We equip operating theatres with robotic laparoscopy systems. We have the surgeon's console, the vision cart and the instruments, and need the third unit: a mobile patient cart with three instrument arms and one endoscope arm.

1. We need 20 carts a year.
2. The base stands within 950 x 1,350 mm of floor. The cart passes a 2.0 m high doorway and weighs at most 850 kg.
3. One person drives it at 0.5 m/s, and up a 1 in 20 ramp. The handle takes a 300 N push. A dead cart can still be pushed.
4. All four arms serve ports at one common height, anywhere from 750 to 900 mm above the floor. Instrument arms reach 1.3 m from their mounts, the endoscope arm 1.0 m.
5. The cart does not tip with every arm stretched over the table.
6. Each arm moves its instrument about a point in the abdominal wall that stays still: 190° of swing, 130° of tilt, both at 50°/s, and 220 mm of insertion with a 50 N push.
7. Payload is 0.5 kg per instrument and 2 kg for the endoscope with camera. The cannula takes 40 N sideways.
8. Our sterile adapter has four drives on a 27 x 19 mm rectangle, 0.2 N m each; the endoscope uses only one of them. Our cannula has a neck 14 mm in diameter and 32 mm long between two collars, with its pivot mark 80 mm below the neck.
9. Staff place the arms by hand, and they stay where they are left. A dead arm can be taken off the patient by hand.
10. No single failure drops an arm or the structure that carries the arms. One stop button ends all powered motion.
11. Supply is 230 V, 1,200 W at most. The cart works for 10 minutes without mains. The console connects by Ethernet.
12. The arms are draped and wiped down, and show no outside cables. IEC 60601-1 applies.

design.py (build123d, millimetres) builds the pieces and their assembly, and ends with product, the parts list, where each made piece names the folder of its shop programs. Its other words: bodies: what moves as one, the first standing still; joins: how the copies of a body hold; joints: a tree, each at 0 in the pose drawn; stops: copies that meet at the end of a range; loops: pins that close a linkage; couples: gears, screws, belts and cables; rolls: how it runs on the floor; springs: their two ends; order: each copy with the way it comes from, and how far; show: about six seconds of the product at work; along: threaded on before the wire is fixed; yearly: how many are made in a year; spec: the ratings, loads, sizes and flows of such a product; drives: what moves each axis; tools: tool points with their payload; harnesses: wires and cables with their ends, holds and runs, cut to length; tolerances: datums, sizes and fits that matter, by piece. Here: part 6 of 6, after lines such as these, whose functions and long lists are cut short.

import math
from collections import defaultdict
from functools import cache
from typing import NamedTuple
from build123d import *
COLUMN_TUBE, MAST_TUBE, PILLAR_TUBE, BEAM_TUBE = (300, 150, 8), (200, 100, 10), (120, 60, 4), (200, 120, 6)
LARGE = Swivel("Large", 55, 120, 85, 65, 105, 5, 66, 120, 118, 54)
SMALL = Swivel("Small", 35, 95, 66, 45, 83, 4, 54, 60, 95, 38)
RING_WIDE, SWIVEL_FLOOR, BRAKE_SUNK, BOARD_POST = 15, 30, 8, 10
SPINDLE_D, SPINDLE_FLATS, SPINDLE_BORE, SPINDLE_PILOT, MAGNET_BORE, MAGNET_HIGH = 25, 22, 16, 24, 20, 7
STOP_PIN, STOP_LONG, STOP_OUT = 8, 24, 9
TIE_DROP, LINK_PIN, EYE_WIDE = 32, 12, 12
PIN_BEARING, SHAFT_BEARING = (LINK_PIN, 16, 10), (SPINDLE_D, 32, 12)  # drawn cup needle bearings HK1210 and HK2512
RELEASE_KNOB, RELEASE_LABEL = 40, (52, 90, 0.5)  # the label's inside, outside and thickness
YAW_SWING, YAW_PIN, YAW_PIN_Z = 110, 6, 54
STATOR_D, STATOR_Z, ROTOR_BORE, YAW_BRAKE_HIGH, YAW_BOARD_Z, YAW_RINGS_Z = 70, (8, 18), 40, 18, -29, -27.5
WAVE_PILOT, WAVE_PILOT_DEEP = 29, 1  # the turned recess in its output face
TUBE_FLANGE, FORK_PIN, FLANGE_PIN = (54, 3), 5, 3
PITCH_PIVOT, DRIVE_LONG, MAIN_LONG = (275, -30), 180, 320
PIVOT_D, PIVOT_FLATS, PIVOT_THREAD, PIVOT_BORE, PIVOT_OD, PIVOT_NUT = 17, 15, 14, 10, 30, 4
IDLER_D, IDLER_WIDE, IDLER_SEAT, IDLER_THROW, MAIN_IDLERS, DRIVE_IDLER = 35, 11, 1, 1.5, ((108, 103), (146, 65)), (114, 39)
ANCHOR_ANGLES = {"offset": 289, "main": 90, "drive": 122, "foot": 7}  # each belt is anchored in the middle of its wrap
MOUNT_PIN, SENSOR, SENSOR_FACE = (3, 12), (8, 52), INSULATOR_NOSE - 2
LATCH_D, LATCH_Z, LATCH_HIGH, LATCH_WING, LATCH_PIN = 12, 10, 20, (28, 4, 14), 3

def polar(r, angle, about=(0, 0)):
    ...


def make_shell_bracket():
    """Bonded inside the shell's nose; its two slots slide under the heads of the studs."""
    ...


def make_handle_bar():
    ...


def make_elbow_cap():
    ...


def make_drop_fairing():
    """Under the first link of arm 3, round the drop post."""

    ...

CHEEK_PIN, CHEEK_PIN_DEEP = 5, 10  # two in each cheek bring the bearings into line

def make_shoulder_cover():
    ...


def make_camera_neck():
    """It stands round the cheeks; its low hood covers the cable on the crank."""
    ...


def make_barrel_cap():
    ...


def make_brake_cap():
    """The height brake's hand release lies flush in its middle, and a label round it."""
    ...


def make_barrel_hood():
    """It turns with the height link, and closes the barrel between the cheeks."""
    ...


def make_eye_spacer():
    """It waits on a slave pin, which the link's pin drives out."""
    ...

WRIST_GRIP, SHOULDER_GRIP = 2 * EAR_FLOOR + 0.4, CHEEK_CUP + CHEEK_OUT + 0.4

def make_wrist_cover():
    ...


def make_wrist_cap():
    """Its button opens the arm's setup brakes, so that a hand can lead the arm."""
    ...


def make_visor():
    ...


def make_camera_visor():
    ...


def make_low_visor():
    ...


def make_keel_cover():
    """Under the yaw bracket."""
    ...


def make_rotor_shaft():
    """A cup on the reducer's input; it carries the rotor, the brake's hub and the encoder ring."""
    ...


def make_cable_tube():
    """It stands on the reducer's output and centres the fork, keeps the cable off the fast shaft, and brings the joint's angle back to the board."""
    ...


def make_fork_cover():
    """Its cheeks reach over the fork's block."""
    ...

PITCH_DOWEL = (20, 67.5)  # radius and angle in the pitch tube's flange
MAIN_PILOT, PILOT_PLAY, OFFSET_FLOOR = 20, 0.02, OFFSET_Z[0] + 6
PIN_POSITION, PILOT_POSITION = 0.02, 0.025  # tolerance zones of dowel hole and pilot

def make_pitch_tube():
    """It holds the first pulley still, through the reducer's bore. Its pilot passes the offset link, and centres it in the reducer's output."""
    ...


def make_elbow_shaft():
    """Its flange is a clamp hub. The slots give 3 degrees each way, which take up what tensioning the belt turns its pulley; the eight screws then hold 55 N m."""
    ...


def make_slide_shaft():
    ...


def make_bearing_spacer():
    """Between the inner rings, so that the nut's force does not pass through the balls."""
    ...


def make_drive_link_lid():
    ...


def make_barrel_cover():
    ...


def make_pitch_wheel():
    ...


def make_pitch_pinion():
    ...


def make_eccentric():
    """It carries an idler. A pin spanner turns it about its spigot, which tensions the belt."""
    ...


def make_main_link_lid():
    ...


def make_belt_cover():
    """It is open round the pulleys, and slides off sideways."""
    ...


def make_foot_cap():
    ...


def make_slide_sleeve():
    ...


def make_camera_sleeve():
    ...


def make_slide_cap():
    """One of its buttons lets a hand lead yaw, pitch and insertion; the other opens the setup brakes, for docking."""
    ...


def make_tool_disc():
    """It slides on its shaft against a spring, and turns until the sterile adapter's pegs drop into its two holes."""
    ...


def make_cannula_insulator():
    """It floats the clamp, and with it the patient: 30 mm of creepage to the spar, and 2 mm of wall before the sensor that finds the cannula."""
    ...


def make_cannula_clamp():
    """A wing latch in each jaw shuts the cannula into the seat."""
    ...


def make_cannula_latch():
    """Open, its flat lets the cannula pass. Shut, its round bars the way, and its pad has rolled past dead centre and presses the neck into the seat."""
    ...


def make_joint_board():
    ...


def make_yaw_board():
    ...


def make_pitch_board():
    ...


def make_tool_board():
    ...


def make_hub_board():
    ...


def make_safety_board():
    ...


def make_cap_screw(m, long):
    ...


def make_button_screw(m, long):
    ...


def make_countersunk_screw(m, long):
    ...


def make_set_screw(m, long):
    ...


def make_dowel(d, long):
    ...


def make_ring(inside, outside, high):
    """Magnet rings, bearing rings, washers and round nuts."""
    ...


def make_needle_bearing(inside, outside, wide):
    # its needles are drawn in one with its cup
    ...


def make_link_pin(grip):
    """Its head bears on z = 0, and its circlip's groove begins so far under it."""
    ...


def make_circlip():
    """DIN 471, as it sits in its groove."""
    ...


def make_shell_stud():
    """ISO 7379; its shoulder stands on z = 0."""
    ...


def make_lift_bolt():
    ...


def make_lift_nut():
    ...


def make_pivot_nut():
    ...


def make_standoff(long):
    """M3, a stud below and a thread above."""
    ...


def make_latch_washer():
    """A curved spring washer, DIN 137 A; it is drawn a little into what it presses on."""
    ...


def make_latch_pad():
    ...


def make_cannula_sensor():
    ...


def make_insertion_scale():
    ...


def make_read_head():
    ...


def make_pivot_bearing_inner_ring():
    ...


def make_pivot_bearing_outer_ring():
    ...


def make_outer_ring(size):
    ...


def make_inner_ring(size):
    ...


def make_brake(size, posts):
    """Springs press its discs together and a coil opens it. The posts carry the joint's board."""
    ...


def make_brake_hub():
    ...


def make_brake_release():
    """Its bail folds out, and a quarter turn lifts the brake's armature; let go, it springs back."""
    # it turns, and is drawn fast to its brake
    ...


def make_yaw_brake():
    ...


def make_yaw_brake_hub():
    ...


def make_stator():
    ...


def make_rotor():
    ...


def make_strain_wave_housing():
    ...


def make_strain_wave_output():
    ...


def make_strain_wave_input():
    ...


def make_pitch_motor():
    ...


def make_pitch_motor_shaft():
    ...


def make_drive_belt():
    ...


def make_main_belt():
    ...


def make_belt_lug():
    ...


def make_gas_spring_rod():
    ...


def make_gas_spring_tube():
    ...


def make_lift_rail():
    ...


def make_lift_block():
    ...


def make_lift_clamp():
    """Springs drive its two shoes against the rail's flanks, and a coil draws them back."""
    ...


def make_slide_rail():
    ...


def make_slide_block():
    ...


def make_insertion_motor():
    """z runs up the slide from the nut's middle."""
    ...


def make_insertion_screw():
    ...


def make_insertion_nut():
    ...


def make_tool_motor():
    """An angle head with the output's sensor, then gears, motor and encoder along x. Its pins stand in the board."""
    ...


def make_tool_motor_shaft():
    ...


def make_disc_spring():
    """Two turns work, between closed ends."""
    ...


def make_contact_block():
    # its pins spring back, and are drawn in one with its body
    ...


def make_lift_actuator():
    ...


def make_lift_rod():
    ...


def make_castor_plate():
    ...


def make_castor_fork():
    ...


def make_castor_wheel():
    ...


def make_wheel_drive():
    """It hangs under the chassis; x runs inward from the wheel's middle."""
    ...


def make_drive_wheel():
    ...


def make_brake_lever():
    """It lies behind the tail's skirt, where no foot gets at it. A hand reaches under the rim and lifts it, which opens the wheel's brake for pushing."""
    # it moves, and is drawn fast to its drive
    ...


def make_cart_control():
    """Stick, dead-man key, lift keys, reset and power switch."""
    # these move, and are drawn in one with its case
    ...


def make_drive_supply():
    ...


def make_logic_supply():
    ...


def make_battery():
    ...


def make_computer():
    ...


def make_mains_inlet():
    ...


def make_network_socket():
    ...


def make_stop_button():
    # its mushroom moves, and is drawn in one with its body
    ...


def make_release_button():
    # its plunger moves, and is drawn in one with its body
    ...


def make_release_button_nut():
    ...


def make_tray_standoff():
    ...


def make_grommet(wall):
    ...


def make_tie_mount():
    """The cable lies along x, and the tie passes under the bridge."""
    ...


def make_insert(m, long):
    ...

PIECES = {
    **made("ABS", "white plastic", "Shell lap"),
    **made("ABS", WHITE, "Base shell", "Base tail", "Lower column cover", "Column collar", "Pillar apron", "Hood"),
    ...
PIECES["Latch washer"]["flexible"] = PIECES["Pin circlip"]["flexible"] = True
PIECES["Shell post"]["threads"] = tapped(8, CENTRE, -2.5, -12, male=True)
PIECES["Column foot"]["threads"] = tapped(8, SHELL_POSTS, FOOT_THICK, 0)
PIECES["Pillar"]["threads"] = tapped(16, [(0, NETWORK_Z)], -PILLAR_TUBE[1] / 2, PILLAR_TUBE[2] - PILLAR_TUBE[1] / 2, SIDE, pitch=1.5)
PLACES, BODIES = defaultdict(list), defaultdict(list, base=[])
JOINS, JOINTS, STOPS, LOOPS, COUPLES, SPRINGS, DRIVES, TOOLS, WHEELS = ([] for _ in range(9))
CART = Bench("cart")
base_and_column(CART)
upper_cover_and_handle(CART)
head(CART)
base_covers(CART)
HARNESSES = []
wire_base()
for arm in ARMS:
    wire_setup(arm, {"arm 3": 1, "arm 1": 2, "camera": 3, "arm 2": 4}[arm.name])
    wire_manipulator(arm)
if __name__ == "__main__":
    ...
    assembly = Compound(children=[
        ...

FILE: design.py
        *[at * make_pitch_tube() for at in PLACES["Pitch tube"]],  # Pitch tube
        *[at * make_elbow_shaft() for at in PLACES["Elbow shaft"]],  # Elbow shaft
        *[at * make_slide_shaft() for at in PLACES["Slide shaft"]],  # Slide shaft
        *[at * make_pitch_wheel() for at in PLACES["Pitch wheel"]],  # Pitch wheel
        *[at * make_pitch_pinion() for at in PLACES["Pitch pinion"]],  # Pitch pinion
        *[at * make_handle_bar() for at in PLACES["Handle bar"]],  # Handle bar
        *[at * make_rotor_shaft() for at in PLACES["Rotor shaft"]],  # Rotor shaft
        *[at * make_cable_tube() for at in PLACES["Cable tube"]],  # Cable tube
        *[at * make_eccentric() for at in PLACES["Eccentric"]],  # Eccentric
        *[at * make_bearing_spacer() for at in PLACES["Bearing spacer"]],  # Bearing spacer
        *[at * make_tool_disc() for at in PLACES["Tool disc"]],  # Tool disc
        *[at * make_cannula_clamp() for at in PLACES["Cannula clamp"]],  # Cannula clamp
        *[at * make_cannula_latch() for at in PLACES["Cannula latch"]],  # Cannula latch
        *[at * make_eye_spacer() for at in PLACES["Eye spacer"]],  # Eye spacer
        *[at * make_cannula_insulator() for at in PLACES["Cannula insulator"]],  # Cannula insulator
        *[at * make_shell_bracket() for at in PLACES["Shell bracket"]],  # Shell bracket
        *[at * make_elbow_cap() for at in PLACES["Elbow cap"]],  # Elbow cap
        *[at * make_drop_fairing() for at in PLACES["Drop fairing"]],  # Drop fairing
        *[at * make_shoulder_cover() for at in PLACES["Shoulder cover"]],  # Shoulder cover
        *[at * make_camera_neck() for at in PLACES["Camera neck"]],  # Camera neck
        *[at * make_barrel_cap() for at in PLACES["Barrel cap"]],  # Barrel cap
        *[at * make_brake_cap() for at in PLACES["Brake cap"]],  # Brake cap
        *[at * make_wrist_cover() for at in PLACES["Wrist cover"]],  # Wrist cover
        *[at * make_visor() for at in PLACES["Visor"]],  # Visor
        *[at * make_camera_visor() for at in PLACES["Camera visor"]],  # Camera visor
        *[at * make_low_visor() for at in PLACES["Low visor"]],  # Low visor
        *[at * make_slide_cap() for at in PLACES["Slide cap"]],  # Slide cap
        *[at * make_drive_link_lid() for at in PLACES["Drive link lid"]],  # Drive link lid
        *[at * make_main_link_lid() for at in PLACES["Main link lid"]],  # Main link lid
        *[at * make_belt_cover() for at in PLACES["Belt cover"]],  # Belt cover
        *[at * make_foot_cap() for at in PLACES["Foot cap"]],  # Foot cap
        *[at * make_slide_sleeve() for at in PLACES["Slide sleeve"]],  # Slide sleeve
        *[at * make_camera_sleeve() for at in PLACES["Camera sleeve"]],  # Camera sleeve
        *[at * make_wrist_cap() for at in PLACES["Wrist cap"]],  # Wrist cap
        *[at * make_fork_cover() for at in PLACES["Fork cover"]],  # Fork cover
        *[at * make_barrel_cover() for at in PLACES["Barrel cover"]],  # Barrel cover
        *[at * make_barrel_hood() for at in PLACES["Barrel hood"]],  # Barrel hood
        *[at * make_keel_cover() for at in PLACES["Keel cover"]],  # Keel cover
        *[at * make_joint_board() for at in PLACES["Joint board"]],  # Joint board
        *[at * make_yaw_board() for at in PLACES["Yaw board"]],  # Yaw board
        *[at * make_pitch_board() for at in PLACES["Pitch board"]],  # Pitch board
        *[at * make_tool_board() for at in PLACES["Tool board"]],  # Tool board
        *[at * make_hub_board() for at in PLACES["Hub board"]],  # Hub board
        *[at * make_safety_board() for at in PLACES["Safety board"]],  # Safety board
        *[at * make_castor_plate() for at in PLACES["Castor plate"]],  # Castor plate
        *[at * make_castor_fork() for at in PLACES["Castor fork"]],  # Castor fork
        *[at * make_castor_wheel() for at in PLACES["Castor wheel"]],  # Castor wheel
        *[at * make_wheel_drive() for at in PLACES["Wheel drive"]],  # Wheel drive
        *[at * make_drive_wheel() for at in PLACES["Drive wheel"]],  # Drive wheel
        *[at * make_brake_lever() for at in PLACES["Brake lever"]],  # Brake lever
        *[at * make_cart_control() for at in PLACES["Cart control"]],  # Cart control
        *[at * make_lift_actuator() for at in PLACES["Lift actuator"]],  # Lift actuator
        *[at * make_lift_rod() for at in PLACES["Lift rod"]],  # Lift rod
        *[at * make_lift_rail() for at in PLACES["Lift rail"]],  # Lift rail
        *[at * make_lift_block() for at in PLACES["Lift block"]],  # Lift block
        *[at * make_lift_clamp() for at in PLACES["Lift clamp"]],  # Lift clamp
        *[at * make_drive_supply() for at in PLACES["Drive supply"]],  # Drive supply
        *[at * make_logic_supply() for at in PLACES["Logic supply"]],  # Logic supply
        *[at * make_battery() for at in PLACES["Battery"]],  # Battery
        *[at * make_computer() for at in PLACES["Computer"]],  # Computer
        *[at * make_mains_inlet() for at in PLACES["Mains inlet"]],  # Mains inlet
        *[at * make_network_socket() for at in PLACES["Network socket"]],  # Network socket
        *[at * make_stop_button() for at in PLACES["Stop button"]],  # Stop button
        *[at * make_ring(22, 29, 6) for at in PLACES["Stop button nut"]],  # Stop button nut
        *[at * make_release_button() for at in PLACES["Release button"]],  # Release button
        *[at * make_release_button_nut() for at in PLACES["Release button nut"]],  # Release button nut
        *[at * make_outer_ring(LARGE) for at in PLACES["Large outer ring"]],  # Large outer ring
        *[at * make_inner_ring(LARGE) for at in PLACES["Large inner ring"]],  # Large inner ring
        *[at * make_outer_ring(SMALL) for at in PLACES["Small outer ring"]],  # Small outer ring
        *[at * make_inner_ring(SMALL) for at in PLACES["Small inner ring"]],  # Small inner ring
        *[at * make_brake(LARGE, True) for at in PLACES["Large brake"]],  # Large brake
        *[at * make_brake_hub() for at in PLACES["Large brake hub"]],  # Large brake hub
        *[at * make_brake(SMALL, True) for at in PLACES["Small brake"]],  # Small brake
        *[at * make_brake_hub() for at in PLACES["Small brake hub"]],  # Small brake hub
        *[at * make_brake(SMALL, False) for at in PLACES["Height brake"]],  # Height brake
        *[at * make_brake_hub() for at in PLACES["Height brake hub"]],  # Height brake hub
        *[at * make_brake_release() for at in PLACES["Brake release"]],  # Brake release
        *[at * make_ring(*RELEASE_LABEL) for at in PLACES["Release label"]],  # Release label
        *[at * make_yaw_brake() for at in PLACES["Yaw brake"]],  # Yaw brake
        *[at * make_yaw_brake_hub() for at in PLACES["Yaw brake hub"]],  # Yaw brake hub
        *[at * make_stator() for at in PLACES["Yaw stator"]],  # Yaw stator
        *[at * make_rotor() for at in PLACES["Yaw rotor"]],  # Yaw rotor
        *[at * make_strain_wave_housing() for at in PLACES["Strain wave housing"]],  # Strain wave housing
        *[at * make_strain_wave_output() for at in PLACES["Strain wave output"]],  # Strain wave output
        *[at * make_strain_wave_input() for at in PLACES["Strain wave input"]],  # Strain wave input
        *[at * make_pitch_motor() for at in PLACES["Pitch motor"]],  # Pitch motor
        *[at * make_pitch_motor_shaft() for at in PLACES["Pitch motor shaft"]],  # Pitch motor shaft
        *[at * make_insertion_motor() for at in PLACES["Insertion motor"]],  # Insertion motor
        *[at * make_insertion_screw() for at in PLACES["Insertion screw"]],  # Insertion screw
        *[at * make_insertion_nut() for at in PLACES["Insertion nut"]],  # Insertion nut
        *[at * make_tool_motor() for at in PLACES["Tool motor"]],  # Tool motor
        *[at * make_tool_motor_shaft() for at in PLACES["Tool motor shaft"]],  # Tool motor shaft
        *[at * make_disc_spring() for at in PLACES["Disc spring"]],  # Disc spring
        *[at * make_contact_block() for at in PLACES["Contact block"]],  # Contact block
        *[at * make_latch_washer() for at in PLACES["Latch washer"]],  # Latch washer
        *[at * make_latch_pad() for at in PLACES["Latch pad"]],  # Latch pad
        *[at * make_cannula_sensor() for at in PLACES["Cannula sensor"]],  # Cannula sensor
        *[at * make_insertion_scale() for at in PLACES["Insertion scale"]],  # Insertion scale
        *[at * make_read_head() for at in PLACES["Read head"]],  # Read head
        *[at * make_slide_rail() for at in PLACES["Slide rail"]],  # Slide rail
        *[at * make_slide_block() for at in PLACES["Slide block"]],  # Slide block
        *[at * make_gas_spring_tube() for at in PLACES["Gas spring tube"]],  # Gas spring tube
        *[at * make_gas_spring_rod() for at in PLACES["Gas spring rod"]],  # Gas spring rod
        *[at * make_gas_spring_tube() for at in PLACES["Camera gas spring tube"]],  # Camera gas spring tube
        *[at * make_gas_spring_rod() for at in PLACES["Camera gas spring rod"]],  # Camera gas spring rod

        *[at * make_drive_belt() for at in PLACES["Drive belt"]],  # Drive belt
        *[at * make_main_belt() for at in PLACES["Main belt"]],  # Main belt
        *[at * make_belt_lug() for at in PLACES["Belt lug"]],  # Belt lug
        *[at * make_ring(MAGNET_BORE, 34, MAGNET_HIGH) for at in PLACES["Joint encoder ring"]],  # Joint encoder ring
        *[at * make_ring(ROTOR_BORE, 50, 5) for at in PLACES["Motor encoder ring"]],  # Motor encoder ring
        *[at * make_ring(PIVOT_D, 28, 5) for at in PLACES["Yaw encoder ring"]],  # Yaw encoder ring
        *[at * make_ring(42, 55, 2.5) for at in PLACES["Pitch encoder ring"]],  # Pitch encoder ring
        *[at * make_needle_bearing(*PIN_BEARING) for at in PLACES["Pin bearing"]],  # Pin bearing
        *[at * make_needle_bearing(*SHAFT_BEARING) for at in PLACES["Shaft bearing"]],  # Shaft bearing
        *[at * make_ring(LINK_PIN + 0.2, 20, 1) for at in PLACES["Pin washer"]],  # Pin washer
        *[at * make_ring(SPINDLE_D + 0.2, 35, 1.5) for at in PLACES["Shaft washer"]],  # Shaft washer
        *[at * make_pivot_nut() for at in PLACES["Pivot nut"]],  # Pivot nut
        *[at * make_standoff(BOARD_POST) for at in PLACES["Board standoff"]],  # Board standoff
        *[at * make_tray_standoff() for at in PLACES["Tray standoff"]],  # Tray standoff
        *[at * make_lift_bolt() for at in PLACES["Lift bolt"]],  # Lift bolt
        *[at * make_shell_stud() for at in PLACES["Shell stud"]],  # Shell stud
        *[at * make_ring(4.3, 8, 0.5) for at in PLACES["Earth lock washer"]],  # Earth lock washer
        *[at * make_link_pin(WRIST_GRIP) for at in PLACES["Link pin"]],  # Link pin
        *[at * make_link_pin(SHOULDER_GRIP) for at in PLACES["Shoulder pin"]],  # Shoulder pin
        *[at * make_circlip() for at in PLACES["Pin circlip"]],  # Pin circlip
        *[at * make_dowel(LINK_PIN, 70) for at in PLACES["Cross pin"]],  # Cross pin
        *[at * make_dowel(STOP_PIN, STOP_LONG) for at in PLACES["Stop pin"]],  # Stop pin
        *[at * make_dowel(YAW_PIN, 16) for at in PLACES["Yaw stop pin"]],  # Yaw stop pin
        *[at * make_dowel(FORK_PIN, 16) for at in PLACES["Fork pin"]],  # Fork pin
        *[at * make_dowel(CHEEK_PIN, 16) for at in PLACES["Cheek pin"]],  # Cheek pin
        *[at * make_dowel(*MOUNT_PIN) for at in PLACES["Mount pin"]],  # Mount pin
        *[at * make_dowel(FLANGE_PIN, 8) for at in PLACES["Flange pin"]],  # Flange pin
        *[at * make_dowel(LATCH_PIN, 30) for at in PLACES["Latch pin"]],  # Latch pin
        *[at * make_grommet(PILLAR_TUBE[2]) for at in PLACES["Pillar grommet"]],  # Pillar grommet
        *[at * make_grommet(BEAM_TUBE[2]) for at in PLACES["Beam grommet"]],  # Beam grommet
        *[at * make_grommet(COLUMN_TUBE[2]) for at in PLACES["Column grommet"]],  # Column grommet
        *[at * make_tie_mount() for at in PLACES["Tie mount"]],  # Tie mount
        *[at * make_pivot_bearing_inner_ring() for at in PLACES["Pivot bearing inner ring"]],  # Pivot bearing inner ring
        *[at * make_pivot_bearing_outer_ring() for at in PLACES["Pivot bearing outer ring"]],  # Pivot bearing outer ring
        *[at * make_ring(15, IDLER_D, IDLER_WIDE) for at in PLACES["Idler"]],  # Idler
        *[at * make_lift_nut() for at in PLACES["Lift nut"]],  # Lift nut
        *[at * make_ring(13, 24, 2.5) for at in PLACES["Lift washer"]],  # Lift washer
        *[at * make_ring(6.4, 12, 1.6) for at in PLACES["Hood washer"]],  # Hood washer
        *[at * make_insert(4, 8) for at in PLACES["Insert"]],  # Insert
        *[at * make_insert(5, 10) for at in PLACES["Mount insert"]],  # Mount insert
        *[at * make_insert(3, 6) for at in PLACES["Cap insert"]],  # Cap insert
        *[at * make_cap_screw(12, 70) for at in PLACES["Cap screw M12x70"]],  # Cap screw M12x70
        *[at * make_cap_screw(10, 30) for at in PLACES["Cap screw M10x30"]],  # Cap screw M10x30
        *[at * make_cap_screw(8, 25) for at in PLACES["Cap screw M8x25"]],  # Cap screw M8x25
        *[at * make_cap_screw(4, 8) for at in PLACES["Earth screw M4x8"]],  # Earth screw M4x8
        *[at * make_countersunk_screw(8, 35) for at in PLACES["Countersunk screw M8x35"]],  # Countersunk screw M8x35
        *[at * make_cap_screw(12, 45) for at in PLACES["Cap screw M12x45"]],  # Cap screw M12x45
        *[at * make_cap_screw(6, 16) for at in PLACES["Cap screw M6x16, thread lock"]],  # Cap screw M6x16, thread lock
        *[at * make_cap_screw(4, 8) for at in PLACES["Cap screw M4x8"]],  # Cap screw M4x8
        *[at * make_cap_screw(3, 6) for at in PLACES["Cap screw M3x6"]],  # Cap screw M3x6
        *[at * make_cap_screw(6, 12) for at in PLACES["Cap screw M6x12"]],  # Cap screw M6x12
        *[at * make_countersunk_screw(3, 8) for at in PLACES["Countersunk screw M3x8"]],  # Countersunk screw M3x8
        *[at * make_cap_screw(4, 6) for at in PLACES["Earth screw M4x6"]],  # Earth screw M4x6
        *[at * make_button_screw(4, 10) for at in PLACES["Button screw M4x10"]],  # Button screw M4x10
        *[at * make_cap_screw(6, 20) for at in PLACES["Cap screw M6x20"]],  # Cap screw M6x20
        *[at * make_button_screw(4, 12) for at in PLACES["Button screw M4x12"]],  # Button screw M4x12
        *[at * make_set_screw(6, 8) for at in PLACES["Set screw M6x8, thread lock"]],  # Set screw M6x8, thread lock
        *[at * make_button_screw(5, 16) for at in PLACES["Button screw M5x16"]],  # Button screw M5x16
        *[at * make_cap_screw(4, 30) for at in PLACES["Cap screw M4x30"]],  # Cap screw M4x30
        *[at * make_cap_screw(12, 35) for at in PLACES["Cap screw M12x35"]],  # Cap screw M12x35
        *[at * make_cap_screw(4, 12) for at in PLACES["Cap screw M4x12"]],  # Cap screw M4x12
        *[at * make_cap_screw(3, 10) for at in PLACES["Cap screw M3x10, thread lock"]],  # Cap screw M3x10, thread lock
        *[at * make_countersunk_screw(3, 10) for at in PLACES["Countersunk screw M3x10, thread lock"]],  # Countersunk screw M3x10, thread lock
        *[at * make_cap_screw(3, 12) for at in PLACES["Cap screw M3x12, thread lock"]],  # Cap screw M3x12, thread lock
        *[at * make_cap_screw(3, 10) for at in PLACES["Cap screw M3x10"]],  # Cap screw M3x10
        *[at * make_cap_screw(3, 8) for at in PLACES["Cap screw M3x8"]],  # Cap screw M3x8
        *[at * make_cap_screw(4, 50) for at in PLACES["Cap screw M4x50"]],  # Cap screw M4x50
        *[at * make_cap_screw(3, 16) for at in PLACES["Cap screw M3x16, thread lock"]],  # Cap screw M3x16, thread lock
        *[at * make_button_screw(3, 10) for at in PLACES["Button screw M3x10"]],  # Button screw M3x10
        *[at * make_countersunk_screw(5, 12) for at in PLACES["Countersunk screw M5x12, thread lock"]],  # Countersunk screw M5x12, thread lock
        *[at * make_countersunk_screw(3, 6) for at in PLACES["Countersunk screw M3x6, thread lock"]],  # Countersunk screw M3x6, thread lock
        *[at * make_countersunk_screw(3, 8) for at in PLACES["Countersunk screw M3x8, thread lock"]],  # Countersunk screw M3x8, thread lock
        *[at * make_button_screw(3, 8) for at in PLACES["Button screw M3x8"]],  # Button screw M3x8
        *[at * make_countersunk_screw(2, 6) for at in PLACES["Countersunk screw M2x6, thread lock"]],  # Countersunk screw M2x6, thread lock
        *[at * make_cap_screw(2, 4) for at in PLACES["Cap screw M2x4, thread lock"]],  # Cap screw M2x4, thread lock
        *[at * make_cap_screw(3, 35) for at in PLACES["Cap screw M3x35"]],  # Cap screw M3x35
        *[at * make_cap_screw(5, 25) for at in PLACES["Cap screw M5x25, thread lock"]],  # Cap screw M5x25, thread lock
        *[at * make_countersunk_screw(4, 25) for at in PLACES["Countersunk screw M4x25, thread lock"]],  # Countersunk screw M4x25, thread lock
        *[at * make_cap_screw(4, 10) for at in PLACES["Cap screw M4x10, thread lock"]],  # Cap screw M4x10, thread lock
        *[at * make_cap_screw(3, 20) for at in PLACES["Cap screw M3x20, thread lock"]],  # Cap screw M3x20, thread lock
        *[at * make_countersunk_screw(3, 12) for at in PLACES["Countersunk screw M3x12"]],  # Countersunk screw M3x12
        *[at * make_countersunk_screw(3, 10) for at in PLACES["Countersunk screw M3x10"]],  # Countersunk screw M3x10
        *[at * make_cap_screw(5, 16) for at in PLACES["Cap screw M5x16, thread lock"]],  # Cap screw M5x16, thread lock
        *[at * make_countersunk_screw(4, 12) for at in PLACES["Countersunk screw M4x12"]],  # Countersunk screw M4x12
        *[at * make_cap_screw(4, 20) for at in PLACES["Cap screw M4x20, thread lock"]],  # Cap screw M4x20, thread lock
        *[at * make_cap_screw(4, 25) for at in PLACES["Cap screw M4x25, thread lock"]],  # Cap screw M4x25, thread lock
        *[at * make_cap_screw(4, 40) for at in PLACES["Cap screw M4x40"]],  # Cap screw M4x40
        *[at * make_cap_screw(3, 12) for at in PLACES["Cap screw M3x12"]],  # Cap screw M3x12
        *[at * make_cap_screw(5, 20) for at in PLACES["Cap screw M5x20, thread lock"]],  # Cap screw M5x20, thread lock
        *[at * make_cap_screw(5, 30) for at in PLACES["Cap screw M5x30, thread lock"]],  # Cap screw M5x30, thread lock
        *[at * make_cap_screw(5, 60) for at in PLACES["Cap screw M5x60"]],  # Cap screw M5x60
        *[at * make_cap_screw(5, 30) for at in PLACES["Cap screw M5x30"]],  # Cap screw M5x30
        *[at * make_button_screw(6, 12) for at in PLACES["Button screw M6x12"]],  # Button screw M6x12
        *[at * make_cap_screw(6, 16) for at in PLACES["Cap screw M6x16"]],  # Cap screw M6x16
        *[at * make_button_screw(4, 8) for at in PLACES["Button screw M4x8"]],  # Button screw M4x8
    ])


def each_arm(name, *values):
    return {f"{arm} {name}": value for arm, value in zip(("camera", "arm 1", "arm 2", "arm 3"), values)}


def discs(angle):
    return {drive["joint"]: angle for drive in DRIVES if " disc " in drive["joint"]}


def pinned_flange(face, into, pilot, pilot_into, dowel, about=(0, 0)):
    """A pilot and one dowel go in together only if both stand closely in place. The face is at this height; the dowel's hole and the pilot run from it up (1) or down (-1)."""
    (x, y), (radius, angle) = about, dowel
    datums = [[*polar(radius, angle + 180, about), face], [x + pilot / 2, y, face + 2 * pilot_into]]
    return {"datums": datums, "features": [{"at": [*polar(radius, angle, about), face + 2 * into], "position": PIN_POSITION}, {"at": datums[1], "position": PILOT_POSITION}]}


TOLERANCES = {
    "Pitch tube": pinned_flange(OFFSET_FLOOR, 1, WAVE_PILOT - PILOT_PLAY, -1, PITCH_DOWEL),
    "Offset link": pinned_flange(OFFSET_FLOOR, -1, WAVE_PILOT, -1, (PITCH_DOWEL[0], PITCH_DOWEL[1] + ANCHOR_ANGLES["offset"]), PITCH_PIVOT),
}

product = {
    "name": "Four-arm surgical robot, patient cart",
    "yearly": 20,
    "pieces": PIECES,
    "bodies": dict(BODIES),
    "joins": JOINS,
    "joints": JOINTS,
    "stops": STOPS,
    "loops": LOOPS,
    "couples": COUPLES,
    "springs": SPRINGS,
    "rolls": {"along": [0, -1, 0], "wheels": WHEELS},
    "drives": DRIVES,
    "tools": TOOLS,
    "harnesses": HARNESSES,
    "tolerances": TOLERANCES,
    "order": CART.steps,
    "show": [
        {"move": {"roll": 200}, "seconds": 0.8},
        {"move": {"lift": 60, "camera height": 16, "arm 1 elbow": -24, "arm 2 root": 12, "arm 3 elbow 2": -55}, "seconds": 1.4},
        {"move": {**each_arm("yaw", -12, 20, -15, -40), **each_arm("pitch", -30, -15, -40, -40), **each_arm("insertion", 200, 220, 120, 200), **discs(180)}, "seconds": 1.6},
        {"move": {**each_arm("yaw", 8, -10, 35, 10), **each_arm("pitch", -55, -45, -65, -80), **each_arm("insertion", 90, 40, -80, 20), **discs(-180)}, "seconds": 1.6},
        {"move": {**each_arm("yaw", 0, 0, 0, 0), **each_arm("pitch", 0, 0, 0, 0), **each_arm("insertion", 0, 0, 0, 0), **discs(0)}, "seconds": 1.6},
    ],
    "spec": {
        "size": [None, None, 1965],
        "grams": 740000,
        "volts": 230,
        "watts": 1200,
        "loads": [{"on": "Handle bar-1", "newtons": 300, "way": [0, -1, 0]}, {"on": "Cannula clamp-4", "newtons": 40, "way": [1, 0, 0]}],
    },
}
